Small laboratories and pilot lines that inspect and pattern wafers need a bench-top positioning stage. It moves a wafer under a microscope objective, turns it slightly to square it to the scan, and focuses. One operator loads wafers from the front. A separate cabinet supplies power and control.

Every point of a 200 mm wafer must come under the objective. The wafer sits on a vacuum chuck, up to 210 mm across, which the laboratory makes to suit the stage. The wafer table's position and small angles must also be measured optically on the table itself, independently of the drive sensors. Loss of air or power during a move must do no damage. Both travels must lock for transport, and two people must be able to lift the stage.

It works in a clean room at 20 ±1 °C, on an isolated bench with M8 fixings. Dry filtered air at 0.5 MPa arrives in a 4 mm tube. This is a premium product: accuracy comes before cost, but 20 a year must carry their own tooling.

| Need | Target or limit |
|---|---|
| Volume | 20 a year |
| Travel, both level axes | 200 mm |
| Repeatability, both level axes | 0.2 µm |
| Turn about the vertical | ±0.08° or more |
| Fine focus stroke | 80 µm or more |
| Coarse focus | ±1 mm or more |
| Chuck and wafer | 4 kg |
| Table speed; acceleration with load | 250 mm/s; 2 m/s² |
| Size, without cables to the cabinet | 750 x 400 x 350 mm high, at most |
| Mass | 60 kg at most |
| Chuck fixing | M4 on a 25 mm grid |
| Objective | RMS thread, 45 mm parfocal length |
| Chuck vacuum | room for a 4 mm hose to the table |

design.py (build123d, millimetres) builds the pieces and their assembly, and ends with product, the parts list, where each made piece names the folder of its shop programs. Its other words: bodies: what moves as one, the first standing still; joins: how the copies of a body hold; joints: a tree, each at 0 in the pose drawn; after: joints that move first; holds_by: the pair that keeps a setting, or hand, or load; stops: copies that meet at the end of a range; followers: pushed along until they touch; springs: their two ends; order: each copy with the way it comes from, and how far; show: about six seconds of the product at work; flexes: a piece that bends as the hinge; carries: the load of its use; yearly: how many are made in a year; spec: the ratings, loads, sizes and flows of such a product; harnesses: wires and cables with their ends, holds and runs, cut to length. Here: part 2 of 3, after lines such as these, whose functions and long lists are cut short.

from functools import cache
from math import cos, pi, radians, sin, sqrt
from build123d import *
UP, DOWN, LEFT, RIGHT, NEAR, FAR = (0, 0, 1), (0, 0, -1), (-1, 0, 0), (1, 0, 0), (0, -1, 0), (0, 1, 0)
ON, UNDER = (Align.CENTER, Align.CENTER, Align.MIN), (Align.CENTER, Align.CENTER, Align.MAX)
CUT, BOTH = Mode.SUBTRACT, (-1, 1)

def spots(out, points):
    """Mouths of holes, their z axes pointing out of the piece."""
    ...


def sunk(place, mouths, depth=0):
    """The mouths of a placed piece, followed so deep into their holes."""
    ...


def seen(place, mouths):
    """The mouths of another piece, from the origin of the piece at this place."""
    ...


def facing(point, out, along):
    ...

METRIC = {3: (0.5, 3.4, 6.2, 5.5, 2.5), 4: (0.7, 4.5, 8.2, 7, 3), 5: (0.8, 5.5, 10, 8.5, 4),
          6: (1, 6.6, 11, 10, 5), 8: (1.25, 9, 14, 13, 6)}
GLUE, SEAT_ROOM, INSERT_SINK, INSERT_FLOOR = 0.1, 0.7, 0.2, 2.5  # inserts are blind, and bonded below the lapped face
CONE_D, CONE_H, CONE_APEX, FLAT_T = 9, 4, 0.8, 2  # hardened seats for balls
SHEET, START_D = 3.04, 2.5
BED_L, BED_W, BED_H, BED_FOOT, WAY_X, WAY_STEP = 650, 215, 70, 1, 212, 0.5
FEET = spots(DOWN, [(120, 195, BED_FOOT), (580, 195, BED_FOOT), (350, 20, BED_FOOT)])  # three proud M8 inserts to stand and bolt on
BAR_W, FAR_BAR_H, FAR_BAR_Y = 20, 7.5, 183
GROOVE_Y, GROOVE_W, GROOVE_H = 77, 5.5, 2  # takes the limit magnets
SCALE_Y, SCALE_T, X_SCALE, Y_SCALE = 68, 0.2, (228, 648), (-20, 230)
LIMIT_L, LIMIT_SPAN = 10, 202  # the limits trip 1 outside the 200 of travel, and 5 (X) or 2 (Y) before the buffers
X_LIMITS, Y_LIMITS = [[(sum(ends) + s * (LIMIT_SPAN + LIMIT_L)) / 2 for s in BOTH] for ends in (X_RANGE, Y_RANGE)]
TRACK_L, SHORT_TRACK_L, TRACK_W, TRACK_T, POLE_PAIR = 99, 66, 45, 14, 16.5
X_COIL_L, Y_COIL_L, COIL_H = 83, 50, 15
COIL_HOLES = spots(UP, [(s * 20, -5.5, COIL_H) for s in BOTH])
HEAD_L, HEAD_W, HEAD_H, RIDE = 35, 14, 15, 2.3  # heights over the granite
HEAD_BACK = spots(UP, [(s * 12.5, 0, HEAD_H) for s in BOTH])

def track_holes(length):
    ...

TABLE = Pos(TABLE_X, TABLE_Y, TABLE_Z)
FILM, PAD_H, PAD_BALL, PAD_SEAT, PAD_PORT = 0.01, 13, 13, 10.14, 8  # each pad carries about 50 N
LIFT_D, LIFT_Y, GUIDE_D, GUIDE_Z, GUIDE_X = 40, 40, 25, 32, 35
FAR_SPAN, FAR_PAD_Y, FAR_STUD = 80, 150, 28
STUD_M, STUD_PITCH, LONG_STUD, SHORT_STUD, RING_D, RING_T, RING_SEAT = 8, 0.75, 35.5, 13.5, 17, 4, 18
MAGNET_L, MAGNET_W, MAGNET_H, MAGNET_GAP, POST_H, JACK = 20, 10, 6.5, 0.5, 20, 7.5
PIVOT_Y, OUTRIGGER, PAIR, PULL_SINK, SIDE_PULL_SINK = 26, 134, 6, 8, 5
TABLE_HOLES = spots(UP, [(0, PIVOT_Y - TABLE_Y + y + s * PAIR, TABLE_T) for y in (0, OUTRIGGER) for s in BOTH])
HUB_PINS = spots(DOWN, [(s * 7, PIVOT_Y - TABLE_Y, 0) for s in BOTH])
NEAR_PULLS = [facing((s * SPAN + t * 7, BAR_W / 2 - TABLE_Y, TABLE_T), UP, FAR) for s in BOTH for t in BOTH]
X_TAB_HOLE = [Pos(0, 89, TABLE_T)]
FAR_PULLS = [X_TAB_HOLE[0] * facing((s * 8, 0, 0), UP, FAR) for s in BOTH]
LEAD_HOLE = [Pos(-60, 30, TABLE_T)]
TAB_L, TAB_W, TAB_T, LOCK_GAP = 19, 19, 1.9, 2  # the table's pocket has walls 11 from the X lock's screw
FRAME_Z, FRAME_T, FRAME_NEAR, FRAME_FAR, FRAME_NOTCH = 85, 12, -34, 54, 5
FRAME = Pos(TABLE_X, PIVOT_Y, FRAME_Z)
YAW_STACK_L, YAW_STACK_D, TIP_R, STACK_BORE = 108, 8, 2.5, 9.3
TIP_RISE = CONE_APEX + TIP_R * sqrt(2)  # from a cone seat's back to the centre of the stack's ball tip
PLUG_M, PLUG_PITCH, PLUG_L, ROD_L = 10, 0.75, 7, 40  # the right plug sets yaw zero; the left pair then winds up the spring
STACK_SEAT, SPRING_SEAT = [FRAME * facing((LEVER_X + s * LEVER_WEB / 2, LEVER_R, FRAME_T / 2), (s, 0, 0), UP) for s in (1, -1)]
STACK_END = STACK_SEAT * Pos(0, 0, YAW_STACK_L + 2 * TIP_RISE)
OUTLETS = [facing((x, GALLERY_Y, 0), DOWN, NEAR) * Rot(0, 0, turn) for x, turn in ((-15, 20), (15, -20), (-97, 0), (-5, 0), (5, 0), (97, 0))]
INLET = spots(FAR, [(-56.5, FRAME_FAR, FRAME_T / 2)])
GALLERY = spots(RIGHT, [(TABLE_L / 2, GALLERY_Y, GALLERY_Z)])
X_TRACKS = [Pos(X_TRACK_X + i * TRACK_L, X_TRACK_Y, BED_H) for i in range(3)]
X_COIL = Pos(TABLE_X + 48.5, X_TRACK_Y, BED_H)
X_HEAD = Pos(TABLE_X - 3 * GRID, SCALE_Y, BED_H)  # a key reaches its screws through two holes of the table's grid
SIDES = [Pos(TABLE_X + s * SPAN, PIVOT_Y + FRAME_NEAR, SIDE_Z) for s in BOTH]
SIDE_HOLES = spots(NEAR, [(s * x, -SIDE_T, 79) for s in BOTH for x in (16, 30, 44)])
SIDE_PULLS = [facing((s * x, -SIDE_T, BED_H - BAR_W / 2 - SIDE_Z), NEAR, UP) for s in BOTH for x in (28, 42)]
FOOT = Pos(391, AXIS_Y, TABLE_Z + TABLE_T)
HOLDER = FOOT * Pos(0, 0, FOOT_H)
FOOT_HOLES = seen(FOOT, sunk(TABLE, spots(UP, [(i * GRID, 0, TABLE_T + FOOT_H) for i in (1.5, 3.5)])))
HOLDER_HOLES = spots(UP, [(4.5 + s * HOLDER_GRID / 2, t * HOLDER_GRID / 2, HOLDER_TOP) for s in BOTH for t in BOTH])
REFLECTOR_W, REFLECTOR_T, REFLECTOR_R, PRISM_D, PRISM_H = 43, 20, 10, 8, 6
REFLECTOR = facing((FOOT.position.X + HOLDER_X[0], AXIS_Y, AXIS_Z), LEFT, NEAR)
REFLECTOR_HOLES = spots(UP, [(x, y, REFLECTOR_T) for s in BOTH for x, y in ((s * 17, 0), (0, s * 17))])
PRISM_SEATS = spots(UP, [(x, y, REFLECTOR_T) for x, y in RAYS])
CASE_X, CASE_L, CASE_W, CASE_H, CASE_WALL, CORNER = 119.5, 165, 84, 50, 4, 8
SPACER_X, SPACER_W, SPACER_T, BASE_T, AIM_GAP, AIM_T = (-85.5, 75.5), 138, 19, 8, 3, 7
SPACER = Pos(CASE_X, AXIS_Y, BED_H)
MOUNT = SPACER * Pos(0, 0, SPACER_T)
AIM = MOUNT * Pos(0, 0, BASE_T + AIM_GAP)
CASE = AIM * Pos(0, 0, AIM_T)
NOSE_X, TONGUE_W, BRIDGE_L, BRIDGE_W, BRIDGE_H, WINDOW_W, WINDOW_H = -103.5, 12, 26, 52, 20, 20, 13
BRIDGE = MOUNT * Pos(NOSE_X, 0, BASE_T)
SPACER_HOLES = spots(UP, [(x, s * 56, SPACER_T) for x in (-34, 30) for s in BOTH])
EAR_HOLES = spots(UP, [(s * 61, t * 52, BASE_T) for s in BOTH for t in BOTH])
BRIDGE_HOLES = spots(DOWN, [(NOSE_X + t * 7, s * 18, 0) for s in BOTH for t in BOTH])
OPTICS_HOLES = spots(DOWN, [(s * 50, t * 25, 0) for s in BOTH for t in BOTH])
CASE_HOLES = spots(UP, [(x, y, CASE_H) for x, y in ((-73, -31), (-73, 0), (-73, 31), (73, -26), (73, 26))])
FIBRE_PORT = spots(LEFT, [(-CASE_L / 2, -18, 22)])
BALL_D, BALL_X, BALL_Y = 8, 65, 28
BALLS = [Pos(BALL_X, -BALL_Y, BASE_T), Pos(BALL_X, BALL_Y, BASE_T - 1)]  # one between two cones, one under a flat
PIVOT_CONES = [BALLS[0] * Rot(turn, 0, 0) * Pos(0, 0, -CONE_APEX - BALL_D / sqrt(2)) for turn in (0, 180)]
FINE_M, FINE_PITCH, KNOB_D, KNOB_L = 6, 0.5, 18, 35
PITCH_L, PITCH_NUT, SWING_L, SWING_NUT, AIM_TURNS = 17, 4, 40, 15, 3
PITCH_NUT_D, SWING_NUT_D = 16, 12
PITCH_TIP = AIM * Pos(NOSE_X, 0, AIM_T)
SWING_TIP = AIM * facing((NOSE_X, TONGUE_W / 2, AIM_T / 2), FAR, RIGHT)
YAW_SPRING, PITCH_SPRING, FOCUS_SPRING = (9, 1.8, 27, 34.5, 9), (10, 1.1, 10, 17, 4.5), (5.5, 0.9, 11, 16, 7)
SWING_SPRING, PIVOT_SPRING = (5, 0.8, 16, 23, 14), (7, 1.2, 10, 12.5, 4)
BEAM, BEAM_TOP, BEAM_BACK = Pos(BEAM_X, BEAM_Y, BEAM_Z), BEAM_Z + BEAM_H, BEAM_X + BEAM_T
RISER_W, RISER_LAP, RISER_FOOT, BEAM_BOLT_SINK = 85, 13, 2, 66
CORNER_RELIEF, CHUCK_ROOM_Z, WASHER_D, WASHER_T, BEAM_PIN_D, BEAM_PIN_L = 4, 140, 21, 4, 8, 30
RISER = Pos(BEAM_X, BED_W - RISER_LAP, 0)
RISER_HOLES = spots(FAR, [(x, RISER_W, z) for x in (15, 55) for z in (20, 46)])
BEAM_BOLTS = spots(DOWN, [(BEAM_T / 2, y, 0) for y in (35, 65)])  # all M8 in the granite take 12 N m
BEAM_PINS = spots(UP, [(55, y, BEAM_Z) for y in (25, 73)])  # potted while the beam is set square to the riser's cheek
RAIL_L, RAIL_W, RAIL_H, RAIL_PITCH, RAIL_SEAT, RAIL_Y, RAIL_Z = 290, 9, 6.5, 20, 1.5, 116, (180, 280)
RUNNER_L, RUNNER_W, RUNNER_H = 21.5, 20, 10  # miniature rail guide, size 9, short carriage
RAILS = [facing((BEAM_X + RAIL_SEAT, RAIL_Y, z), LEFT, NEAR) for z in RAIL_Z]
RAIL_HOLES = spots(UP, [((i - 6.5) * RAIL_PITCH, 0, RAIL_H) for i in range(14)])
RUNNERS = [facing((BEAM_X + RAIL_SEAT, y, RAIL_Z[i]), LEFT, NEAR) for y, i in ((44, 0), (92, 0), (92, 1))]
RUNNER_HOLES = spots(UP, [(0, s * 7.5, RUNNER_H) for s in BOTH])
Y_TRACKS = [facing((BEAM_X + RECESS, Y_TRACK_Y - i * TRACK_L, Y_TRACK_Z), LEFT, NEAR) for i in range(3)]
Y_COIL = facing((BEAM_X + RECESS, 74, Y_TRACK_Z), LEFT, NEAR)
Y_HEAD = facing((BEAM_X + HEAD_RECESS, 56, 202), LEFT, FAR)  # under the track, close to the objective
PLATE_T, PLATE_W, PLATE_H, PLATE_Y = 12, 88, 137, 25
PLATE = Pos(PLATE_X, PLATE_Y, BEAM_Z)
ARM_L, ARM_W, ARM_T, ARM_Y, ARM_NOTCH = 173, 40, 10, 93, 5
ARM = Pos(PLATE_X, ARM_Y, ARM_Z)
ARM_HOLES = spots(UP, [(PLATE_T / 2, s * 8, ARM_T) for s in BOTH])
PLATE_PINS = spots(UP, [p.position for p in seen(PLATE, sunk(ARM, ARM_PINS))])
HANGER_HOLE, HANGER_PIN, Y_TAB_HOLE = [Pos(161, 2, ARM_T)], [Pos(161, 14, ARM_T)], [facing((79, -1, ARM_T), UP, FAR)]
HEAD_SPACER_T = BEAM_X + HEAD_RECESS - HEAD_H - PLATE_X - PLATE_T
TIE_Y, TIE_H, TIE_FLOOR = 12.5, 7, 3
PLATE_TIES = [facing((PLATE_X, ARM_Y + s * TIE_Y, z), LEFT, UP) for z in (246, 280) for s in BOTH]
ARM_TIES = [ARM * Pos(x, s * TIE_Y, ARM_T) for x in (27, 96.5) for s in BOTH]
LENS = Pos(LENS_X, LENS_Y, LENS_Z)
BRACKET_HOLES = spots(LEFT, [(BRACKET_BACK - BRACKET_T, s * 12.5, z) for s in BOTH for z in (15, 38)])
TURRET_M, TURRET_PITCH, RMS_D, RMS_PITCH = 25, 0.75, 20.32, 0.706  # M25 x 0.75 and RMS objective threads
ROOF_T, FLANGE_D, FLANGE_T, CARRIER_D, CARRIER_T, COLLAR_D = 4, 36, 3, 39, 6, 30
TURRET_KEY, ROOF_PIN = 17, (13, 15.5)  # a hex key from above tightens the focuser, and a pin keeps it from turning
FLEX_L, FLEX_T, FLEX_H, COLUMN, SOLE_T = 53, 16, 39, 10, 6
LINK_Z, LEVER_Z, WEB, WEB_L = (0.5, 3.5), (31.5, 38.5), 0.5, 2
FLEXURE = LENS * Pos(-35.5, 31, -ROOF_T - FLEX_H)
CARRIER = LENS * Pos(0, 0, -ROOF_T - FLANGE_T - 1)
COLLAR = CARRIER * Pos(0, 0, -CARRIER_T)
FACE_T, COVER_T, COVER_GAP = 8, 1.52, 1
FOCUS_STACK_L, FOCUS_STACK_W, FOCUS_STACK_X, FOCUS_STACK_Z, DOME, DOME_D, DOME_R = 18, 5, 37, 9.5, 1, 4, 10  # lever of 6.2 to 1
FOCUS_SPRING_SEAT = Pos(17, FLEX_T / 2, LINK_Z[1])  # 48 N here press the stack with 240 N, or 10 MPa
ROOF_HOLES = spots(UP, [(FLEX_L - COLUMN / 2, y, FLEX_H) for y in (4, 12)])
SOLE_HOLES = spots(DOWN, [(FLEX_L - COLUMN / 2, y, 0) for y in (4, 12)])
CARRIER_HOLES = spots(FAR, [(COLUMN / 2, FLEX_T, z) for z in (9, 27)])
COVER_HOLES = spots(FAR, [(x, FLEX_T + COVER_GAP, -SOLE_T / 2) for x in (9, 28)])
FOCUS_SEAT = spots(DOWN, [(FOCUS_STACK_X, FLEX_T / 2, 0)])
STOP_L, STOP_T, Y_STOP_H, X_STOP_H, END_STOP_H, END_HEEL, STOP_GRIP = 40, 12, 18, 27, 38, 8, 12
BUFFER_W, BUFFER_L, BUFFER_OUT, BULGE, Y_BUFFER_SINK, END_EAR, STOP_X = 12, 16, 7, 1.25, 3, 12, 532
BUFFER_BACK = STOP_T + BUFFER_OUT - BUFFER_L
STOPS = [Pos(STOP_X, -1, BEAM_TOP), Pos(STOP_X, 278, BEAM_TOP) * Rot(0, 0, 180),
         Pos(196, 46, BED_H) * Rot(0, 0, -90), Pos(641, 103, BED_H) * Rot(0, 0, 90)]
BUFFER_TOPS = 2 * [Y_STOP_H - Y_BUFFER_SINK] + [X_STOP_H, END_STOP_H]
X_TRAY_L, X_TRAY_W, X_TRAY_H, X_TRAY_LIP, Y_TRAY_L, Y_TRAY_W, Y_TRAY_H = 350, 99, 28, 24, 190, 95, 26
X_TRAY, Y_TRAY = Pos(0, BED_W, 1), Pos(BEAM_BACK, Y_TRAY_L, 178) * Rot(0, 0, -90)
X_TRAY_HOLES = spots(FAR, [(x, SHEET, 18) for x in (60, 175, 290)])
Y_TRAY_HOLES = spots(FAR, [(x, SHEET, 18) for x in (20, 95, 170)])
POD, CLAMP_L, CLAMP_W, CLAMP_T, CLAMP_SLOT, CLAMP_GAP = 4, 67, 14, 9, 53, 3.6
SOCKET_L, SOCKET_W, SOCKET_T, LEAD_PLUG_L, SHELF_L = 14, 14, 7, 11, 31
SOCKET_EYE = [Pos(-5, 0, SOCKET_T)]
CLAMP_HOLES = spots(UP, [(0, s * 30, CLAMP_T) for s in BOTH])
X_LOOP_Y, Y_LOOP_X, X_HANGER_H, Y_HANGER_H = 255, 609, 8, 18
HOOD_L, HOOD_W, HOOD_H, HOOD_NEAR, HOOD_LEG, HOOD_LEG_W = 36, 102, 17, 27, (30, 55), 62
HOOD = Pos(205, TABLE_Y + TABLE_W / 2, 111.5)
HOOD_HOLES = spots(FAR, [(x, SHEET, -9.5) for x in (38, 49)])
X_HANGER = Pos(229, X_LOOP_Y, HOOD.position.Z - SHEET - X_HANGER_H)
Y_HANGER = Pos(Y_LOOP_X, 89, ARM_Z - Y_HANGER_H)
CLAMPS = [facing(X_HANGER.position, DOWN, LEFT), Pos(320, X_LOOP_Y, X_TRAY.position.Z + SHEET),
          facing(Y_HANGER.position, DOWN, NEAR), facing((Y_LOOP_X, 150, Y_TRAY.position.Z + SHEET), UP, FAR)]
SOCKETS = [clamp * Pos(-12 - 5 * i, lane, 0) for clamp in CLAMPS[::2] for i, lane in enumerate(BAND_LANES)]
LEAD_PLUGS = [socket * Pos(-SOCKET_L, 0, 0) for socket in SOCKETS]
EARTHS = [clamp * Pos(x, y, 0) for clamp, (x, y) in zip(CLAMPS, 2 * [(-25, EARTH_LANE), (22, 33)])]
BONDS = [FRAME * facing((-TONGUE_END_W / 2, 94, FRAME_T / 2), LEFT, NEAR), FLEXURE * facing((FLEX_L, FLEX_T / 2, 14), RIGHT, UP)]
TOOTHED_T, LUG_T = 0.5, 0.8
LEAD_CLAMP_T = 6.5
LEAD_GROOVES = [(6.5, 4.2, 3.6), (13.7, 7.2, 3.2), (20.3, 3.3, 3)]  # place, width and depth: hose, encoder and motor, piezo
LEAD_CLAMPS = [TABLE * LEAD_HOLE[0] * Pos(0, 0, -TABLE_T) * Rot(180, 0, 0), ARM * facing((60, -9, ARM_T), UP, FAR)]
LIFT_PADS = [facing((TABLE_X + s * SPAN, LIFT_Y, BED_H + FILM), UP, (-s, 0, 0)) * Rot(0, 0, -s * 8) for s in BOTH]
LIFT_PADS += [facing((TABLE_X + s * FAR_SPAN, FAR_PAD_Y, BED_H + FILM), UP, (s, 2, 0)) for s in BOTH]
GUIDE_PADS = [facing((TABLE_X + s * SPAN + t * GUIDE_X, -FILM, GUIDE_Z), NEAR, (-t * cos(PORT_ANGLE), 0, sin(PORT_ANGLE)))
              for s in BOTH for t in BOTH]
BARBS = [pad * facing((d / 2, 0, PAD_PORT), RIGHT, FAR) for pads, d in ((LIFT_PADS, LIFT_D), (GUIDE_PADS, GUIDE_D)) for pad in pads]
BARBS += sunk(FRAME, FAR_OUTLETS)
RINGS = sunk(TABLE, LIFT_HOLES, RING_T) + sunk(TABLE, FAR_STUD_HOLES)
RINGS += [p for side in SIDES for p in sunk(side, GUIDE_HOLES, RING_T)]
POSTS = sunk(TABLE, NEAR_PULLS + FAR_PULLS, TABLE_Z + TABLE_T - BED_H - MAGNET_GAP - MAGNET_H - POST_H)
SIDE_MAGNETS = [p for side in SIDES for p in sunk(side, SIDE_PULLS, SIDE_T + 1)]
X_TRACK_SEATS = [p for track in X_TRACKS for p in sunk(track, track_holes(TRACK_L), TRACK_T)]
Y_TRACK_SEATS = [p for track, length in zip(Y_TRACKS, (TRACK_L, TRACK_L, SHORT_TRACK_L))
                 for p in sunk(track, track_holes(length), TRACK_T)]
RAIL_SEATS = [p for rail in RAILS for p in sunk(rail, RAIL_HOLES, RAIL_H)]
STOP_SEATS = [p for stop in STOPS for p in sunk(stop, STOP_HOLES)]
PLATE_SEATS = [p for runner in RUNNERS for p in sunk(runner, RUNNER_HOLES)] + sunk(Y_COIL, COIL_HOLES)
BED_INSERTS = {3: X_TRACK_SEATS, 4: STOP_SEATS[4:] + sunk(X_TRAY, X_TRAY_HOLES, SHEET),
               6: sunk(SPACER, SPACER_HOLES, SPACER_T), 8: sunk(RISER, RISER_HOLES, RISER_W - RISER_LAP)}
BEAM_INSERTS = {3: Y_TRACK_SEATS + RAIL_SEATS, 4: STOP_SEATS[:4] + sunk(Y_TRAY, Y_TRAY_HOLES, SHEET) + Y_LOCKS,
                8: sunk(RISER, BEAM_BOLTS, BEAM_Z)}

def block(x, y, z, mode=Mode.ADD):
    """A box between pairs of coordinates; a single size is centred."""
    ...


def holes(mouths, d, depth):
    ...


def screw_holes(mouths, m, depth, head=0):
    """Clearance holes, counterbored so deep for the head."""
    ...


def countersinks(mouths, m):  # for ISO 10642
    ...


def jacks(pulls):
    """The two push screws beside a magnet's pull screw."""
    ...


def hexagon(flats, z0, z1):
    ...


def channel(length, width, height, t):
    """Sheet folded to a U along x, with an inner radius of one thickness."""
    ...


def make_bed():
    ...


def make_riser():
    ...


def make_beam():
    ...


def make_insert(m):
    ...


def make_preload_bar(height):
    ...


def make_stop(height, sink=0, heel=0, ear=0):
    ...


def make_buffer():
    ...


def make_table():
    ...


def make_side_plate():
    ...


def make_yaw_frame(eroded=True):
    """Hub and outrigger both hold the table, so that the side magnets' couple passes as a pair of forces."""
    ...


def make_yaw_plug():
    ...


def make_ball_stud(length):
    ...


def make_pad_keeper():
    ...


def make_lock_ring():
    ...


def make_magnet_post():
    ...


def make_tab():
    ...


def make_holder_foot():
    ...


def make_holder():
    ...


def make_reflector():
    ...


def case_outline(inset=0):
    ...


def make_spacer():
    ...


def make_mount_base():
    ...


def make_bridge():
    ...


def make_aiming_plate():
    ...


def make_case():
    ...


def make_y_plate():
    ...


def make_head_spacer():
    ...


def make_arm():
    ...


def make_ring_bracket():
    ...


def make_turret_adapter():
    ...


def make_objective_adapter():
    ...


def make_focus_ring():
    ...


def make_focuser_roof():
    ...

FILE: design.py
def focus_profile():
    """A parallelogram whose upper link is the lever. The stack lifts it through a platen on a web of its own, level with the lever's
    two hinges, so that the stack is neither bent nor pushed sideways."""
    fixed, root, platen = FLEX_L - COLUMN, LEVER_Z[0] - WEB_L, FOCUS_STACK_Z + FOCUS_STACK_L
    bars = [((0, COLUMN), (LINK_Z[0], LEVER_Z[1])), ((fixed, FLEX_L), (0, FLEX_H)),  # free and fixed column
            ((COLUMN + WEB_L, fixed - WEB_L), LINK_Z), ((COLUMN + 0.5, fixed - 0.5), LEVER_Z),
            ((COLUMN, COLUMN + 2.5), (root - 4, root)), ((fixed - 2.5, fixed), (root - 4, root)),  # ledges under the hinges
            ((FOCUS_STACK_X - FOCUS_STACK_W / 2, FOCUS_STACK_X + FOCUS_STACK_W / 2), (platen, root)),
            ((FOCUS_STACK_X - 5, fixed), (LINK_Z[1] + 0.5, FOCUS_STACK_Z - DOME - 0.2))]  # foot
    with BuildSketch() as profile:
        for (x0, x1), (z0, z1) in bars:
            with Locations((x0, z0)):
                Rectangle(x1 - x0, z1 - z0, align=Align.MIN)
        with Locations((FLEX_L / 2, sum(LINK_Z) / 2)):
            Rectangle(fixed - COLUMN, WEB)
        with Locations(*[(x, root + WEB_L / 2) for x in (COLUMN + WEB_L / 2, FOCUS_STACK_X, fixed - WEB_L / 2)]):
            Rectangle(WEB, WEB_L)
    return profile.sketch


def make_focus_flexure(eroded=True):
    with BuildPart() as flexure:
        if eroded:
            extrude(Plane.XZ * focus_profile(), FLEX_T, dir=FAR)
        else:
            Box(FLEX_L, FLEX_T, FLEX_H, align=Align.MIN)
            holes(spots(FAR, [(FLEX_L / 2, FLEX_T, FLEX_H / 2)]), START_D, FLEX_T)  # to thread the wire
        holes(ROOF_HOLES + SOLE_HOLES, 3, 9)
        screw_holes(CARRIER_HOLES, 3, FLEX_T, 4.5)
        holes(seen(FLEXURE, BONDS[1:]), 3, 7)
        holes(FOCUS_SEAT, 3, FOCUS_STACK_Z + 2)
        screw_holes(FOCUS_SEAT, 3, LINK_Z[1] + 0.2)
        holes([FOCUS_SPRING_SEAT * Pos(0, 0, 2)], 3.8, LINK_Z[1] + 2)
        holes([FOCUS_SPRING_SEAT * Pos(0, 0, FLEX_H)], METRIC[3][2], 13)  # spring and screw go in through the lever
    return flexure.part


def make_objective_carrier():
    x, y, z = FLEXURE.position - CARRIER.position
    with BuildPart() as carrier:
        with BuildSketch() as plan:
            Circle(CARRIER_D / 2)
            Polygon((-CARRIER_D / 2, 0), (-6, 0), (-6, y - FACE_T), (-CARRIER_D / 2, y - FACE_T), align=None)
            with Locations((x, y - FACE_T)):
                Rectangle(-6 - x, FACE_T - 1, align=Align.MIN)
            fillet([v for v in plan.vertices() if 0 < v.Y < y - 2 and v.X > x + 1], 5)
            Circle(TURRET_M / 2, mode=CUT)
        extrude(amount=-CARRIER_T)
        with BuildSketch():  # bears on the moving column alone
            Polygon((x, y - FACE_T), (-6, y - FACE_T), (-6, y - 1), (x + COLUMN + 5, y - 1), (x + COLUMN, y), (x, y), align=None)
        extrude(amount=z + 0.5)
        holes(seen(CARRIER, sunk(FLEXURE, CARRIER_HOLES, FLEX_T)), 3, 6.3)
    return carrier.part


def make_focuser_sole():
    with BuildPart() as sole:
        block((0, FLEX_L), (-FACE_T, FLEX_T + COVER_GAP), (-SOLE_T, 0))
        chamfer(sole.edges().filter_by(Axis.Z), 1)
        screw_holes(sunk(Pos(), SOLE_HOLES, -SOLE_T), 3, SOLE_T, 3.2)
        holes(COVER_HOLES, 3, 8)
        screw_holes(sunk(Pos(), FOCUS_SEAT, -SOLE_T), 3, SOLE_T)  # for the preload screw's key
        holes([FOCUS_SPRING_SEAT], 3, LINK_Z[1] + SOLE_T)
    return sole.part


def make_focuser_cover():
    skin = COVER_GAP + COVER_T
    with BuildPart() as cover:
        with BuildSketch(Plane.XY.offset(-SOLE_T)):
            with Locations((FLEX_L, -FACE_T)):
                RectangleRounded(2 * (FLEX_L + skin), 2 * (FACE_T + FLEX_T + skin), 2 * COVER_T)
                RectangleRounded(2 * (FLEX_L + COVER_GAP), 2 * (FACE_T + FLEX_T + COVER_GAP), COVER_T, mode=CUT)
                Rectangle(2 * FLEX_L, 2 * FLEX_L, align=(Align.MAX, Align.MIN), mode=Mode.INTERSECT)
        extrude(amount=SOLE_T + FLEX_H)
        screw_holes(sunk(Pos(), COVER_HOLES, -COVER_T), 3, COVER_T)
    return cover.part


# ---- Cable ways

def make_x_tray():
    with BuildPart() as tray:
        add(channel(X_TRAY_L, X_TRAY_W, X_TRAY_H, SHEET))
        block((0, X_TRAY_L), (X_TRAY_W / 2, X_TRAY_W), (X_TRAY_LIP, X_TRAY_H), CUT)
        screw_holes(X_TRAY_HOLES, 4, SHEET)
        holes(seen(X_TRAY, sunk(CLAMPS[1], CLAMP_HOLES, CLAMP_T)), 3, SHEET)
        holes(seen(X_TRAY, EARTHS[1:2]), 4, SHEET)
    return tray.part


def make_y_tray():
    with BuildPart() as tray:
        add(channel(Y_TRAY_L, 2 * Y_TRAY_W, Y_TRAY_H, SHEET))
        split(bisect_by=Plane.XZ.offset(-Y_TRAY_W))
        screw_holes(Y_TRAY_HOLES, 4, SHEET)
        holes(seen(Y_TRAY, sunk(CLAMPS[3], CLAMP_HOLES, CLAMP_T)), 3, SHEET)
        holes(seen(Y_TRAY, EARTHS[3:]), 4, SHEET)
    return tray.part


def make_cable_hood():
    with BuildPart() as hood:
        add(channel(HOOD_LEG[1], HOOD_W, HOOD_H, SHEET).mirror(Plane.XY))
        block((0, HOOD_LEG[0]), (0, HOOD_NEAR), (-HOOD_H, 0), CUT)
        block((HOOD_L, HOOD_LEG[1]), (HOOD_LEG_W, HOOD_W), (-HOOD_H, 0), CUT)
        screw_holes(HOOD_HOLES, 3, SHEET)
        holes(seen(HOOD, sunk(CLAMPS[0], CLAMP_HOLES, CLAMP_T + X_HANGER_H)), 3, SHEET)
        holes(seen(HOOD, sunk(Pos(), EARTHS[:1], X_HANGER_H)), 4, SHEET)
    return hood.part


def make_x_hanger():
    with BuildPart() as hanger:
        Box(CLAMP_W, CLAMP_L, X_HANGER_H, align=ON)
        block((0, SHELF_L), CLAMP_SLOT, (0, 4.5))  # shelf for the bands' sockets
        screw_holes(seen(X_HANGER, sunk(CLAMPS[0], CLAMP_HOLES, CLAMP_T)), 3, X_HANGER_H)
        holes(seen(X_HANGER, [socket * SOCKET_EYE[0] for socket in SOCKETS[:3]]), 3, SOCKET_T + X_HANGER_H)
        with Locations(*seen(X_HANGER, EARTHS[:1])):
            Cylinder(5, X_HANGER_H, align=UNDER)
        screw_holes(seen(X_HANGER, EARTHS[:1]), 4, X_HANGER_H)
    return hanger.part


def make_y_hanger():
    with BuildPart() as hanger:
        block(CLAMP_L, (-CLAMP_W / 2, SHELF_L), (0, Y_HANGER_H))
        holes(seen(Y_HANGER, [socket * SOCKET_EYE[0] for socket in SOCKETS[3:]]), 3, SOCKET_T + 8)
        holes(seen(Y_HANGER, EARTHS[2:3]), 4, Y_HANGER_H)
        holes(seen(Y_HANGER, sunk(CLAMPS[2], CLAMP_HOLES, CLAMP_T)), 3, 11)
        holes(seen(Y_HANGER, sunk(ARM, HANGER_HOLE + HANGER_PIN, ARM_T)), 4, 10)
    return hanger.part


@cache
def make_band_clamp():
    with BuildPart() as clamp:
        Box(CLAMP_W, CLAMP_L, CLAMP_T, align=ON)
        Box(CLAMP_W, CLAMP_SLOT, CLAMP_GAP, align=ON, mode=CUT)
        screw_holes(CLAMP_HOLES, 3, CLAMP_T)
    return clamp.part


@cache
def make_lead_clamp():
    with BuildPart() as clamp:
        block((-5, 23.5), 10, (0, LEAD_CLAMP_T))
        for x, width, depth in LEAD_GROOVES:
            block((x - width / 2, x + width / 2), 10, (0, depth), CUT)
        holes([Pos(0, 0, LEAD_CLAMP_T)], 4, LEAD_CLAMP_T)
    return clamp.part


@cache
def make_spring(sizes):  # the room that the coils take
    outside, wire, length = sizes[:3]
    with BuildPart() as spring:
        Cylinder(outside / 2, length, align=ON)
        Hole(outside / 2 - wire)
    return spring.part


# ---- Bought parts

@cache
def make_cap_screw(m, length):  # ISO 4762
    with BuildPart() as screw:
        Cylinder(METRIC[m][3] / 2, m, align=ON)
        Cylinder(m / 2, length, align=UNDER)
        add(hexagon(METRIC[m][4], 0.45 * m, m), mode=CUT)
    return screw.part


@cache
def make_flat_screw(m, length):  # ISO 10642
    with BuildPart() as screw:
        Cone(m / 2, 1.12 * m, 0.62 * m, align=UNDER)
        Cylinder(m / 2, length, align=UNDER)
        add(hexagon(METRIC[m][4] - 0.5, -0.44 * m, 0), mode=CUT)
    return screw.part


@cache
def make_set_screw(m, length):  # ISO 4026
    with BuildPart() as screw:
        Cylinder(m / 2, length, align=UNDER)
        add(hexagon(m / 2, -m / 2, 0), mode=CUT)
    return screw.part


@cache
def make_round(d, length):  # dowel, carbon face, mounted prism
    with BuildPart() as rod:
        Cylinder(d / 2, length, align=ON)
    return rod.part


@cache
def make_ball():
    with BuildPart() as ball:
        Sphere(BALL_D / 2)
    return ball.part


@cache
def make_limit_magnet():
    with BuildPart() as magnet:
        Box(LIMIT_L, 5, GROOVE_H, align=ON)
    return magnet.part


def make_scale(ends, width):
    with BuildPart() as tape:
        block((0, ends[1] - ends[0]), width, (0, SCALE_T))
    return tape.part


def make_yaw_stack():
    with BuildPart() as stack:
        Cylinder(YAW_STACK_D / 2, YAW_STACK_L, align=ON)
        with Locations((0, 0, 0), (0, 0, YAW_STACK_L)):
            Sphere(TIP_R)
    return stack.part


def make_focus_stack():
    with BuildPart() as stack:
        with Locations((0, 0, -DOME)):
            Sphere(DOME_R, align=ON)
        Cone(DOME_D / 2 - DOME, DOME_D / 2, DOME, align=UNDER, mode=Mode.INTERSECT)
        Box(FOCUS_STACK_W, FOCUS_STACK_W, FOCUS_STACK_L, align=ON)
    return stack.part


@cache
def make_cone_seat():
    with BuildPart() as seat:
        Cylinder(CONE_D / 2, CONE_H, align=ON)
        with Locations((0, 0, CONE_APEX + 0.5)):
            Cone(0.5, CONE_H - CONE_APEX, CONE_H - CONE_APEX - 0.5, align=ON, mode=CUT)
    return seat.part


@cache
def make_washer(bore, d, t):
    with BuildPart() as washer:
        Cylinder(d / 2, t, align=ON)
        Hole(bore / 2)
    return washer.part


@cache
def make_band_socket():
    with BuildPart() as socket:
        block((-SOCKET_L, 0), SOCKET_W, (0, SOCKET_T))
        chamfer(socket.edges().filter_by(Axis.X), 0.5)
        add(Pos(-SOCKET_L, 0, 0) * make_lead_plug(), mode=CUT)
        screw_holes(SOCKET_EYE, 3, SOCKET_T)
    return socket.part


@cache
def make_lead_plug():  # without its latch and contacts
    with BuildPart() as plug:
        block((-LEAD_PLUG_L, 0), SOCKET_W - 1, (0.5, SOCKET_T - 0.5))
        block((0, 4), SOCKET_W - 3, (1.5, SOCKET_T - 1.5))
    return plug.part


@cache
def make_track(length):
    with BuildPart() as track:
        Box(length, TRACK_W, TRACK_T, align=Align.MIN)
        block((0, length), (0, TRACK_W - 10), (2.5, TRACK_T - 2.5), CUT)
        with Locations(*[(length / 2, 17, TRACK_T / 2 + s * 3.35) for s in BOTH]):  # two rows of magnets
            with GridLocations(POLE_PAIR / 2, 0, round(2 * length / POLE_PAIR), 1):
                Box(7, 30, 2.3)
        screw_holes(track_holes(length), 3, TRACK_T, 3.5)
        holes(sunk(Pos(POLE_PAIR, 0, 0), track_holes(length)[:-1]), 4.2, TRACK_T)
    return track.part


def make_coil(length):
    with BuildPart() as coil:
        block(length, (-10, -1), (2, COIL_H))
        block(length, (-1, 33), (TRACK_T / 2 - 1.6, TRACK_T / 2 + 1.6))
        holes(COIL_HOLES, 3, 6)
    return coil.part


@cache
def make_read_head():
    with BuildPart() as head:
        block(HEAD_L, HEAD_W, (RIDE, HEAD_H))
        holes(HEAD_BACK, 3, 5)
    return head.part


def rail_section(length, play):
    w, waist = RAIL_W / 2 + play, 3.7 + play
    with BuildPart() as bar:
        with BuildSketch(Plane.YZ):
            Polygon((0, 0), (w, 0), (w, 2.9), (waist, 3.8), (waist, 4.4), (w, 5.2), (w, RAIL_H + play), (0, RAIL_H + play), align=None)
            mirror(about=Plane.YZ)
        extrude(amount=length / 2, both=True)
    return bar.part


@cache
def make_rail():
    with BuildPart() as rail:
        add(rail_section(RAIL_L, 0))
        holes(RAIL_HOLES, 3.5, RAIL_H)
        holes(RAIL_HOLES, 6, 3.5)
    return rail.part


@cache
def make_runner():
    with BuildPart() as runner:
        block(RUNNER_L - 10, RUNNER_W, (2, RUNNER_H))
        block(RUNNER_L, RUNNER_W - 0.6, (2, RUNNER_H - 0.4))
        add(rail_section(RUNNER_L, 0.04), mode=CUT)
        holes(RUNNER_HOLES, 3, 3)
    return runner.part


@cache
def make_pad(d):
    with BuildPart() as pad:
        with Locations((0, 0, PAD_H)):
            Cylinder(d / 2, PAD_H - 0.3, align=UNDER)
        chamfer(pad.edges().group_by(Axis.Z)[-1], 0.8)
        Cylinder(d / 2 - 1, 3, align=ON, mode=CUT)
        with Locations((0, 0, PAD_SEAT)):
            Sphere(PAD_BALL / 2, align=ON, mode=CUT)
        holes(spots(RIGHT, [(d / 2, 0, PAD_PORT)]), 3, 4.5)
    return pad.part


@cache
def make_pot_magnet():
    with BuildPart() as magnet:
        with BuildSketch():
            RectangleRounded(MAGNET_L, MAGNET_W, 3)
        extrude(amount=-MAGNET_H)
        holes([Pos()], 4, 5)
    return magnet.part


@cache
def make_barb():  # like the other fittings, without its gasket and ridge
    with BuildPart() as barb:
        add(hexagon(4.5, 0, 2.5))
        Cylinder(1.5, 2.5, align=UNDER)
        Cylinder(1.2, 6.5, align=ON)
        Hole(0.6)
    return barb.part


@cache
def make_elbow():
    with BuildPart() as elbow:
        add(hexagon(5, 0, 9))
        Cylinder(1.5, 2.5, align=UNDER)
        with Locations(facing((0, 0, 7), RIGHT, UP)):
            Cylinder(1.2, 7, align=ON)
            Cylinder(0.6, 7, align=ON, mode=CUT)
        holes([Pos(0, 0, 8)], 1.4, 11)
    return elbow.part


def make_inlet():
    with BuildPart() as fitting:
        add(hexagon(10, 0, 4))
        Cylinder(4.9, 14.5, align=ON)
        Cylinder(4, 16.7, align=ON)
        Cylinder(2.5, 4, align=UNDER)
        holes([Pos(0, 0, 16.7)], 4.2, 15)
        Hole(1.25)
    return fitting.part


@cache
def make_tie_mount():
    with BuildPart() as mount:
        Box(10, 12, TIE_H, align=ON)
        chamfer(mount.edges().filter_by(Axis.X).group_by(Axis.Z)[-1], 1.5)
        block(4, 12, (TIE_FLOOR, TIE_H - 1.8), CUT)  # the tie passes over the screw's head
        holes([Pos(0, 0, TIE_H)], 7, TIE_H - TIE_FLOOR)
        screw_holes([Pos(0, 0, TIE_FLOOR)], 3, TIE_FLOOR)
        countersinks([Pos(0, 0, TIE_FLOOR)], 3)
    return mount.part


def make_optics():
    with BuildPart() as optics:
        extrude(case_outline(CASE_WALL + 0.5), CASE_H - CASE_WALL)
        holes(sunk(Pos(), CASE_HOLES, CASE_WALL), 3, 8)
        holes(seen(CASE, sunk(AIM, OPTICS_HOLES, AIM_T)), 4, 9)
        holes(FIBRE_PORT, 4, 12)
    return optics.part


def make_fibre_socket():  # the fibre to the laser is left off
    with BuildPart() as socket:
        Cylinder(3, 11, align=ON)
        Cylinder(2, 10, align=UNDER)
        Hole(1.25)
    return socket.part


def make_adjuster(length):
    with BuildPart() as spindle:
        Cylinder(FINE_M / 2, length + 10, align=ON)
        fillet(spindle.edges().group_by(Axis.Z)[0], 2.5)
        block((FINE_M / 2 - 1, FINE_M), FINE_M, (length, length + 10), CUT)  # flat for the knob
    return spindle.part


@cache
def make_knob():
    with BuildPart() as knob:
        with BuildSketch(Plane.XZ):
            with BuildLine():
                Polyline((7, 0), (0, 0), (0, KNOB_L), (7, KNOB_L))
                ThreePointArc((7, 0), (KNOB_D / 2, KNOB_L / 2), (7, KNOB_L))
            make_face()
        revolve()
        with PolarLocations(KNOB_D / 2 + 0.6, 10, start_angle=18):  # flutes
            Cylinder(1.5, KNOB_L, align=ON, mode=CUT)
        add(Pos(0, 0, -PITCH_L) * make_adjuster(PITCH_L), mode=CUT)
    return knob.part


def make_lock_nut(d, length):
    with BuildPart() as nut:
        Cylinder(d / 2, length, align=ON)
        Hole(FINE_M / 2)
    return nut.part


if __name__ == "__main__":
    assembly = Compound(children=[
        Pos() * make_bed(),  # Bed-1
        Pos(0, BAR_W / 2, BED_H) * make_preload_bar(BAR_W),  # Near bar-1
        Pos(0, FAR_BAR_Y, BED_H) * make_preload_bar(FAR_BAR_H),  # Far bar-1
        RISER * make_riser(),  # Riser-1
        BEAM * make_beam(),  # Beam-1
        *[p * make_insert(3) for p in sunk(Pos(), BED_INSERTS[3] + BEAM_INSERTS[3], INSERT_SINK)],  # Insert M3
        *[p * make_insert(4) for p in sunk(Pos(), BED_INSERTS[4] + BEAM_INSERTS[4], INSERT_SINK)],  # Insert M4
        *[p * make_insert(6) for p in sunk(Pos(), BED_INSERTS[6], INSERT_SINK)],  # Insert M6
        *[p * make_insert(8) for p in sunk(Pos(), BED_INSERTS[8] + BEAM_INSERTS[8], INSERT_SINK) + sunk(Pos(), FEET, -BED_FOOT)],  # Insert M8
        *[p * make_washer(8.4, WASHER_D, WASHER_T) for p in sunk(RISER, RISER_HOLES) + sunk(RISER, BEAM_BOLTS, BEAM_BOLT_SINK)],  # Heavy washer
        *[p * make_cap_screw(8, 90) for p in sunk(RISER, RISER_HOLES, -WASHER_T)],  # Riser bolt
        *[p * make_cap_screw(8, 120) for p in sunk(RISER, BEAM_BOLTS, BEAM_BOLT_SINK - WASHER_T)],  # Beam bolt
        *[p * make_round(BEAM_PIN_D, BEAM_PIN_L) for p in sunk(RISER, BEAM_PINS, BEAM_PIN_L / 2)],  # Beam dowel
        *[p * make_track(TRACK_L) for p in X_TRACKS + Y_TRACKS[:2]],  # Magnet track
        Y_TRACKS[2] * make_track(SHORT_TRACK_L),  # Short magnet track-1
        *[p * make_cap_screw(3, 16) for p in sunk(Pos(), X_TRACK_SEATS + Y_TRACK_SEATS, 3.5 - TRACK_T)],  # Track screw
        Pos(X_SCALE[0], SCALE_Y, BED_H) * make_scale(X_SCALE, 12),  # X scale-1
        Y_HEAD * Pos(Y_SCALE[0] - Y_HEAD.position.Y, 0, 0) * make_scale(Y_SCALE, 8),  # Y scale-1
        *[X_HEAD * Pos(x, GROOVE_Y - SCALE_Y, -GROOVE_H) * make_limit_magnet() for x in X_LIMITS],  # Limit magnet
        *[Y_HEAD * Pos(y, SCALE_Y - GROOVE_Y, 0) * make_limit_magnet() for y in Y_LIMITS],  # Limit magnet
        *[p * make_stop(Y_STOP_H, Y_BUFFER_SINK) for p in STOPS[:2]],  # Y stop
        STOPS[2] * make_stop(X_STOP_H),  # X stop-1
        STOPS[3] * make_stop(END_STOP_H, heel=END_HEEL, ear=END_EAR),  # End stop-1
        *[p * Pos(0, BUFFER_BACK + BUFFER_L / 2, top - BUFFER_W) * make_buffer() for p, top in zip(STOPS, BUFFER_TOPS)],  # Buffer
        *[p * make_cap_screw(4, 20) for p in sunk(Pos(), STOP_SEATS, -STOP_GRIP)],  # Stop screw
        X_TRAY * make_x_tray(),  # X tray-1
        Y_TRAY * make_y_tray(),  # Y tray-1
        *[p * make_cap_screw(4, 10) for p in sunk(X_TRAY, X_TRAY_HOLES) + sunk(Y_TRAY, Y_TRAY_HOLES)],  # Tray screw

        FRAME * make_yaw_frame(),  # Yaw frame-1
        STACK_SEAT * Pos(0, 0, TIP_RISE) * make_yaw_stack(),  # Yaw stack-1
        *[p * make_cone_seat() for p in [STACK_SEAT, STACK_END * Rot(180, 0, 0)] + sunk(MOUNT, PIVOT_CONES)],  # Cone seat
        SPRING_SEAT * make_spring(YAW_SPRING),  # Yaw spring-1
        SPRING_SEAT * Pos(0, 0, YAW_SPRING[2]) * make_round(8, ROD_L),  # Spring rod-1
        STACK_END * make_yaw_plug(),  # Yaw plug-1
        *[SPRING_SEAT * Pos(0, 0, YAW_SPRING[2] + ROD_L + z) * make_yaw_plug() for z in (0, PLUG_L)],  # Yaw plug
        *[p * make_set_screw(4, 5) for p in sunk(FRAME, GALLERY, 0.5)],  # Gallery plug
        *[p * make_inlet() for p in sunk(FRAME, INLET)],  # Air inlet
        *[p * make_elbow() for p in sunk(FRAME, OUTLETS)],  # Elbow
        X_COIL * make_coil(X_COIL_L),  # X coil-1
        *[p * make_read_head() for p in (X_HEAD, Y_HEAD)],  # Read head
        *[p * make_cap_screw(3, 12) for p in sunk(X_COIL, COIL_HOLES, 4 - FRAME_T) + sunk(X_HEAD, HEAD_BACK, 4 - FRAME_T)],  # Frame screw
        *[p * make_side_plate() for p in SIDES],  # Side plate
        *[p * make_cap_screw(4, 16) for side in SIDES for p in sunk(side, SIDE_HOLES, 7)],  # Side screw
        TABLE * make_table(),  # Table-1
        *[p * make_round(4, 12) for p in sunk(TABLE, HUB_PINS, 5)],  # Hub dowel
        *[p * make_cap_screw(5, 20) for p in sunk(TABLE, TABLE_HOLES, 6)],  # Table screw
        *[p * make_pad(LIFT_D) for p in LIFT_PADS],  # Lift pad
        *[p * make_round(LIFT_D - 2, 3) for p in LIFT_PADS],  # Lift pad face
        *[p * make_pad(GUIDE_D) for p in GUIDE_PADS],  # Guide pad
        *[p * make_round(GUIDE_D - 2, 3) for p in GUIDE_PADS],  # Guide pad face
        *[p * make_barb() for p in BARBS],  # Barb
        *[p * make_ball_stud(LONG_STUD) for p in sunk(Pos(), LIFT_PADS[:2], -PAD_SEAT)],  # Long ball stud
        *[p * make_ball_stud(FAR_STUD) for p in sunk(Pos(), LIFT_PADS[2:], -PAD_SEAT)],  # Far ball stud
        *[p * make_ball_stud(SHORT_STUD) for p in sunk(Pos(), GUIDE_PADS, -PAD_SEAT)],  # Short ball stud
        *[p * make_pad_keeper() for p in sunk(Pos(), LIFT_PADS + GUIDE_PADS, -PAD_H)],  # Pad keeper
        *[p * make_lock_ring() for p in RINGS],  # Lock ring
        *[p * make_magnet_post() for p in POSTS],  # Magnet post
        *[p * make_pot_magnet() for p in sunk(Pos(), POSTS, POST_H) + SIDE_MAGNETS],  # Preload magnet
        *[p * make_set_screw(4, 12) for p in sunk(Pos(), jacks(POSTS + SIDE_MAGNETS), -12)],  # Push screw
        *[p * make_cap_screw(4, 35) for p in sunk(TABLE, NEAR_PULLS, PULL_SINK)],  # Near pull screw
        *[p * make_cap_screw(4, 35) for p in sunk(TABLE, FAR_PULLS, PULL_SINK)],  # Far pull screw
        *[p * make_cap_screw(4, 16) for side in SIDES for p in sunk(side, SIDE_PULLS, SIDE_PULL_SINK)],  # Side pull screw
        *[p * make_tab() for p in sunk(TABLE, X_TAB_HOLE) + sunk(ARM, Y_TAB_HOLE)],  # Transit tab
        *[p * make_cap_screw(4, 16) for p in sunk(TABLE, X_TAB_HOLE, -TAB_T)],  # X tab screw
        FOOT * make_holder_foot(),  # Holder foot-1
        *[p * make_cap_screw(4, 30) for p in sunk(FOOT, FOOT_HOLES, 6)],  # Foot screw
        HOLDER * make_holder(),  # Holder-1
        *[p * make_cap_screw(3, 16) for p in sunk(HOLDER, HOLDER_HOLES, 5)],  # Holder screw
        REFLECTOR * make_reflector(),  # Reflector body-1
        *[p * make_round(PRISM_D, PRISM_H) for p in sunk(REFLECTOR, PRISM_SEATS, PRISM_H + 1)],  # Prism
        *[p * make_cap_screw(3, 20) for p in sunk(REFLECTOR, REFLECTOR_HOLES, 5)],  # Reflector screw

        SPACER * make_spacer(),  # Spacer plate-1
        *[p * make_cap_screw(6, 25) for p in sunk(SPACER, SPACER_HOLES, 7)],  # Spacer screw
        MOUNT * make_mount_base(),  # Mount base-1
        *[p * make_cap_screw(4, 12) for p in sunk(MOUNT, EAR_HOLES, 4.2)],  # Mount screw
        BRIDGE * make_bridge(),  # Bridge-1
        *[p * make_cap_screw(3, 10) for p in sunk(MOUNT, BRIDGE_HOLES, 3.5)],  # Bridge screw
        *[p * make_ball() for p in sunk(MOUNT, BALLS)],  # Pivot ball
        AIM * Pos(BALL_X, BALL_Y, 0) * make_round(CONE_D, FLAT_T),  # Flat seat-1
        AIM * make_aiming_plate(),  # Aiming plate-1
        MOUNT * facing((BALL_X, 0, 0), DOWN, RIGHT) * make_spring(PIVOT_SPRING),  # Pivot spring-1
        MOUNT * facing((BALL_X, 0, -PIVOT_SPRING[2]), DOWN, RIGHT) * make_cap_screw(4, 25),  # Pivot screw-1
        AIM * facing((NOSE_X, 0, 0), DOWN, RIGHT) * make_spring(PITCH_SPRING),  # Pitch spring-1
        SWING_TIP * facing((0, 0, -TONGUE_W), DOWN, RIGHT) * make_spring(SWING_SPRING),  # Swing spring-1
        PITCH_TIP * make_adjuster(PITCH_L),  # Pitch adjuster-1
        PITCH_TIP * Pos(0, 0, PITCH_L) * make_knob(),  # Pitch knob-1
        BRIDGE * Pos(0, 0, BRIDGE_H) * make_lock_nut(PITCH_NUT_D, PITCH_NUT),  # Pitch lock nut-1
        SWING_TIP * make_adjuster(SWING_L),  # Swing adjuster-1
        SWING_TIP * Pos(0, 0, SWING_L) * make_knob(),  # Swing knob-1
        SWING_TIP * Pos(0, 0, (BRIDGE_W - TONGUE_W) / 2) * make_lock_nut(SWING_NUT_D, SWING_NUT),  # Swing lock nut-1
        CASE * make_optics(),  # Interferometer optics-1
        *[p * make_cap_screw(4, 10) for p in sunk(AIM, OPTICS_HOLES, 4.2)],  # Optics screw
        CASE * make_case(),  # Case-1
        *[p * make_flat_screw(3, 10) for p in sunk(CASE, CASE_HOLES)],  # Case screw
        CASE * FIBRE_PORT[0] * make_fibre_socket(),  # Fibre socket-1

        *[p * make_rail() for p in RAILS],  # Rail
        *[p * make_cap_screw(3, 10) for p in sunk(Pos(), RAIL_SEATS, 3.5 - RAIL_H)],  # Rail screw

        *[p * make_runner() for p in RUNNERS],  # Rail carriage
        Y_COIL * make_coil(Y_COIL_L),  # Y coil-1
        PLATE * make_y_plate(),  # Y plate-1
        *[p * make_cap_screw(3, 10) for p in sunk(Pos(), PLATE_SEATS[:6], 4.5 - PLATE_T)],  # Carriage screw
        *[p * make_cap_screw(3, 12) for p in sunk(Pos(), PLATE_SEATS[6:], 4.5 - PLATE_T)],  # Coil screw
        *[p * make_round(4, 12) for p in sunk(PLATE, PLATE_PINS, 7)],  # Arm dowel
        ARM * make_arm(),  # Arm-1
        *[p * make_cap_screw(4, 12) for p in sunk(ARM, ARM_HOLES, 4.5)],  # Arm screw
        *[p * make_cap_screw(4, 10) for p in sunk(ARM, Y_TAB_HOLE, -TAB_T)],  # Tab screw
        *[p * make_tie_mount() for p in PLATE_TIES + ARM_TIES],  # Tie mount
        *[p * make_flat_screw(3, 10) for p in sunk(Pos(), PLATE_TIES + ARM_TIES, -TIE_FLOOR)],  # Tie screw
        Y_HEAD * make_head_spacer(),  # Head spacer-1
        *[p * make_cap_screw(3, 25) for p in sunk(Y_HEAD, HEAD_BACK, 4.5 - PLATE_T - HEAD_SPACER_T)],  # Head screw
        LENS * make_ring_bracket(),  # Ring bracket-1
        *[p * make_cap_screw(4, 16) for p in sunk(LENS, BRACKET_HOLES, 4.5)],  # Bracket screw
        LENS * make_focuser_roof(),  # Focuser roof-1
        LENS * Pos(*ROOF_PIN, -ROOF_T) * make_round(3, 8),  # Roof dowel-1
        LENS * Pos(0, 0, -ROOF_T) * make_turret_adapter(),  # Turret adapter-1
        FLEXURE * make_focus_flexure(),  # Focus flexure-1
        *[p * make_flat_screw(3, 10) for p in sunk(FLEXURE, ROOF_HOLES, -ROOF_T)],  # Roof screw
        FLEXURE * Pos(FOCUS_STACK_X, FLEX_T / 2, FOCUS_STACK_Z) * make_focus_stack(),  # Focus stack-1
        *[p * make_set_screw(3, 4) for p in sunk(FLEXURE, FOCUS_SEAT, FOCUS_STACK_Z - DOME - 4)],  # Focus preload screw
        FLEXURE * FOCUS_SPRING_SEAT * make_spring(FOCUS_SPRING),  # Focus spring-1
        FLEXURE * FOCUS_SPRING_SEAT * Pos(0, 0, FOCUS_SPRING[2]) * make_cap_screw(3, 20),  # Focus spring screw-1
        CARRIER * make_objective_carrier(),  # Objective carrier-1
        *[p * make_cap_screw(3, 16) for p in sunk(FLEXURE, CARRIER_HOLES, 4.5)],  # Carrier screw
        COLLAR * make_objective_adapter(),  # Objective adapter-1
        COLLAR * make_focus_ring(),  # Focus lock ring-1
        FLEXURE * make_focuser_sole(),  # Focuser sole-1
        *[p * make_cap_screw(3, 10) for p in sunk(FLEXURE, SOLE_HOLES, 3.2 - SOLE_T)],  # Sole screw
        FLEXURE * make_focuser_cover(),  # Focuser cover-1
        *[p * make_cap_screw(3, 6) for p in sunk(FLEXURE, COVER_HOLES, -COVER_T)],  # Cover screw

        HOOD * make_cable_hood(),  # Cable hood-1
        *[p * make_cap_screw(3, 8) for p in sunk(HOOD, HOOD_HOLES)],  # Hood screw
        X_HANGER * make_x_hanger(),  # X hanger-1
        Y_HANGER * make_y_hanger(),  # Y hanger-1
        *[p * make_cap_screw(4, 16) for p in sunk(ARM, HANGER_HOLE)],  # Hanger screw
        *[p * make_round(4, 16) for p in sunk(ARM, HANGER_PIN, 16)],  # Hanger dowel
        *[p * make_band_clamp() for p in CLAMPS],  # Band clamp
        *[p * make_cap_screw(3, 20) for p in sunk(CLAMPS[0], CLAMP_HOLES)],  # X band screw
        *[p * make_cap_screw(3, 16) for p in sunk(CLAMPS[2], CLAMP_HOLES)],  # Y band screw
        *[p * make_cap_screw(3, 12) for clamp in CLAMPS[1::2] for p in sunk(clamp, CLAMP_HOLES)],  # Tray band screw
        *[p * make_lead_clamp() for p in LEAD_CLAMPS],  # Lead clamp
        *[p * make_cap_screw(4, 20) for p in sunk(TABLE, LEAD_HOLE, 5)],  # X clamp screw
        LEAD_CLAMPS[1] * facing((0, 0, 4.5 - ARM_T), DOWN, RIGHT) * make_cap_screw(4, 12),  # Y clamp screw-1
        *[p * make_band_socket() for p in SOCKETS],  # Band socket
        *[p * SOCKET_EYE[0] * make_cap_screw(3, 12) for p in SOCKETS],  # Socket screw
        *[p * make_lead_plug() for p in LEAD_PLUGS],  # Lead plug
        *[p * make_washer(4.3, 8, TOOTHED_T) for p in EARTHS],  # Earth washer
        *[p * make_cap_screw(4, 16) for p in sunk(Pos(), EARTHS[::2], -TOOTHED_T - LUG_T)],  # Earth screw
        *[p * make_cap_screw(4, 5) for p in sunk(Pos(), EARTHS[1::2], -TOOTHED_T - LUG_T)],  # Tray earth screw
        *[p * make_washer(3.2, 6, TOOTHED_T) for p in BONDS],  # Bond washer
        *[p * make_cap_screw(3, 6) for p in sunk(Pos(), BONDS, -TOOTHED_T - LUG_T)],  # Bond screw
    ])


# ---- Wiring and hoses

# The cabinet feeds and fuses all circuits: coils 48 V, stacks 150 V, heads and strain gauges 5 V. Each unit has a screened lead and a plug
# of its own, and the screen goes on through its band. The faces that join the earthed pieces of a carriage are masked when anodised.
# Cables and hose end just outside the stage, without the rest of their length and their plugs
NETS = {"motor": [["U", "V", "W"], ["NTC+", "NTC-"], ["PE"]],  # one list a pod
        "encoder": [["+5V", "0V", "LIMIT P", "LIMIT Q"], ["A+", "A-", "B+", "B-"], ["Z+", "Z-", "E+", "E-"]],
        "piezo": [["PZ+", "PZ-"], ["BRIDGE+", "BRIDGE-", "GAUGE+", "GAUGE-"], ["PE"]]}
COLOURS = "white brown green yellow grey pink blue red black violet orange white-blue".split()
LEAD_D, PIEZO_LEAD_D = 3.5, 2.5


def point(place, x=0, y=0, z=0):
    return [round(v, 3) for v in (place * Pos(x, y, z)).position]


def way(place, direction):
    return [round(b - a, 3) for a, b in zip(point(place), point(place, *direction))]


def end(copy, by, place, at, out):
    return {"on": copy, "by": by, "at": point(place, *at), "out": way(place, out)}


def hold(by, place, at, along=RIGHT):
    return by | {"at": point(place, *at), "along": way(place, along)}


def groove(clamp, number, side=0):
    x, _, depth = LEAD_GROOVES[number]
    return {"clamp": hold({"by": f"Lead clamp-{clamp + 1}"}, LEAD_CLAMPS[clamp], (x + side * LEAD_D / 2, 0, depth / 2), NEAR)}


def ties(side, *numbers):
    return {f"tie{n}": hold({"tie": f"Tie mount-{n}"}, (PLATE_TIES + ARM_TIES)[n - 1], (0, side * LEAD_D / 2, TIE_H + LEAD_D / 2)) for n in numbers}


def way_out(axis, lane):
    """Beyond the Y tray a cable goes straight on; beyond the X tray it turns away from the riser."""
    at, out = ((140, lane, POD), LEFT) if axis else ((105 - lane, 75, POD), NEAR)
    return {"by": "open", "at": point(CLAMPS[2 * axis + 1], *at), "out": way(CLAMPS[2 * axis + 1], out)}


def loop(name, axis, lane, start, lead_in, cables, holds={}):
    """From the carriage through both clamps of the loop, which rolls in its tray, and on to the cabinet."""
    moving, fixed = CLAMPS[2 * axis:2 * axis + 2]
    drop = moving.position.Z - fixed.position.Z
    bight = [point(moving, x, lane, z) for x, z in ((42, POD / 2), (40 + drop / 2, drop / 2), (42, drop - POD), (-30, drop - POD))]
    for n, (key, clamp) in enumerate((("moving", moving), ("fixed", fixed)), 2 * axis + 1):
        holds = holds | {key: hold({"by": f"Band clamp-{n}", "row": way(clamp, FAR)}, clamp, (0, lane, CLAMP_GAP / 2))}
    via, tail = ["start", *lead_in, "moving", (312, 302)[axis], *bight, "fixed"], 95.2 if axis else round(107 - 1.6 * lane)
    runs = [[*via, 45 + tail, "cabinet"]]
    if cables[1:]:
        holds["split"] = hold({"row": way(fixed, FAR)}, fixed, (45, lane, POD))
        runs = [{"via": [*via, 45.2, "split"], "cover": "white bonded"}, ["split", tail, "cabinet"]]
    return {"name": name, "ends": {"start": start, "cabinet": way_out(axis, lane)}, "holds": holds, "runs": runs,
            "cables": [{"d": POD, "from": "start", "to": "cabinet"} | cable for cable in cables]}
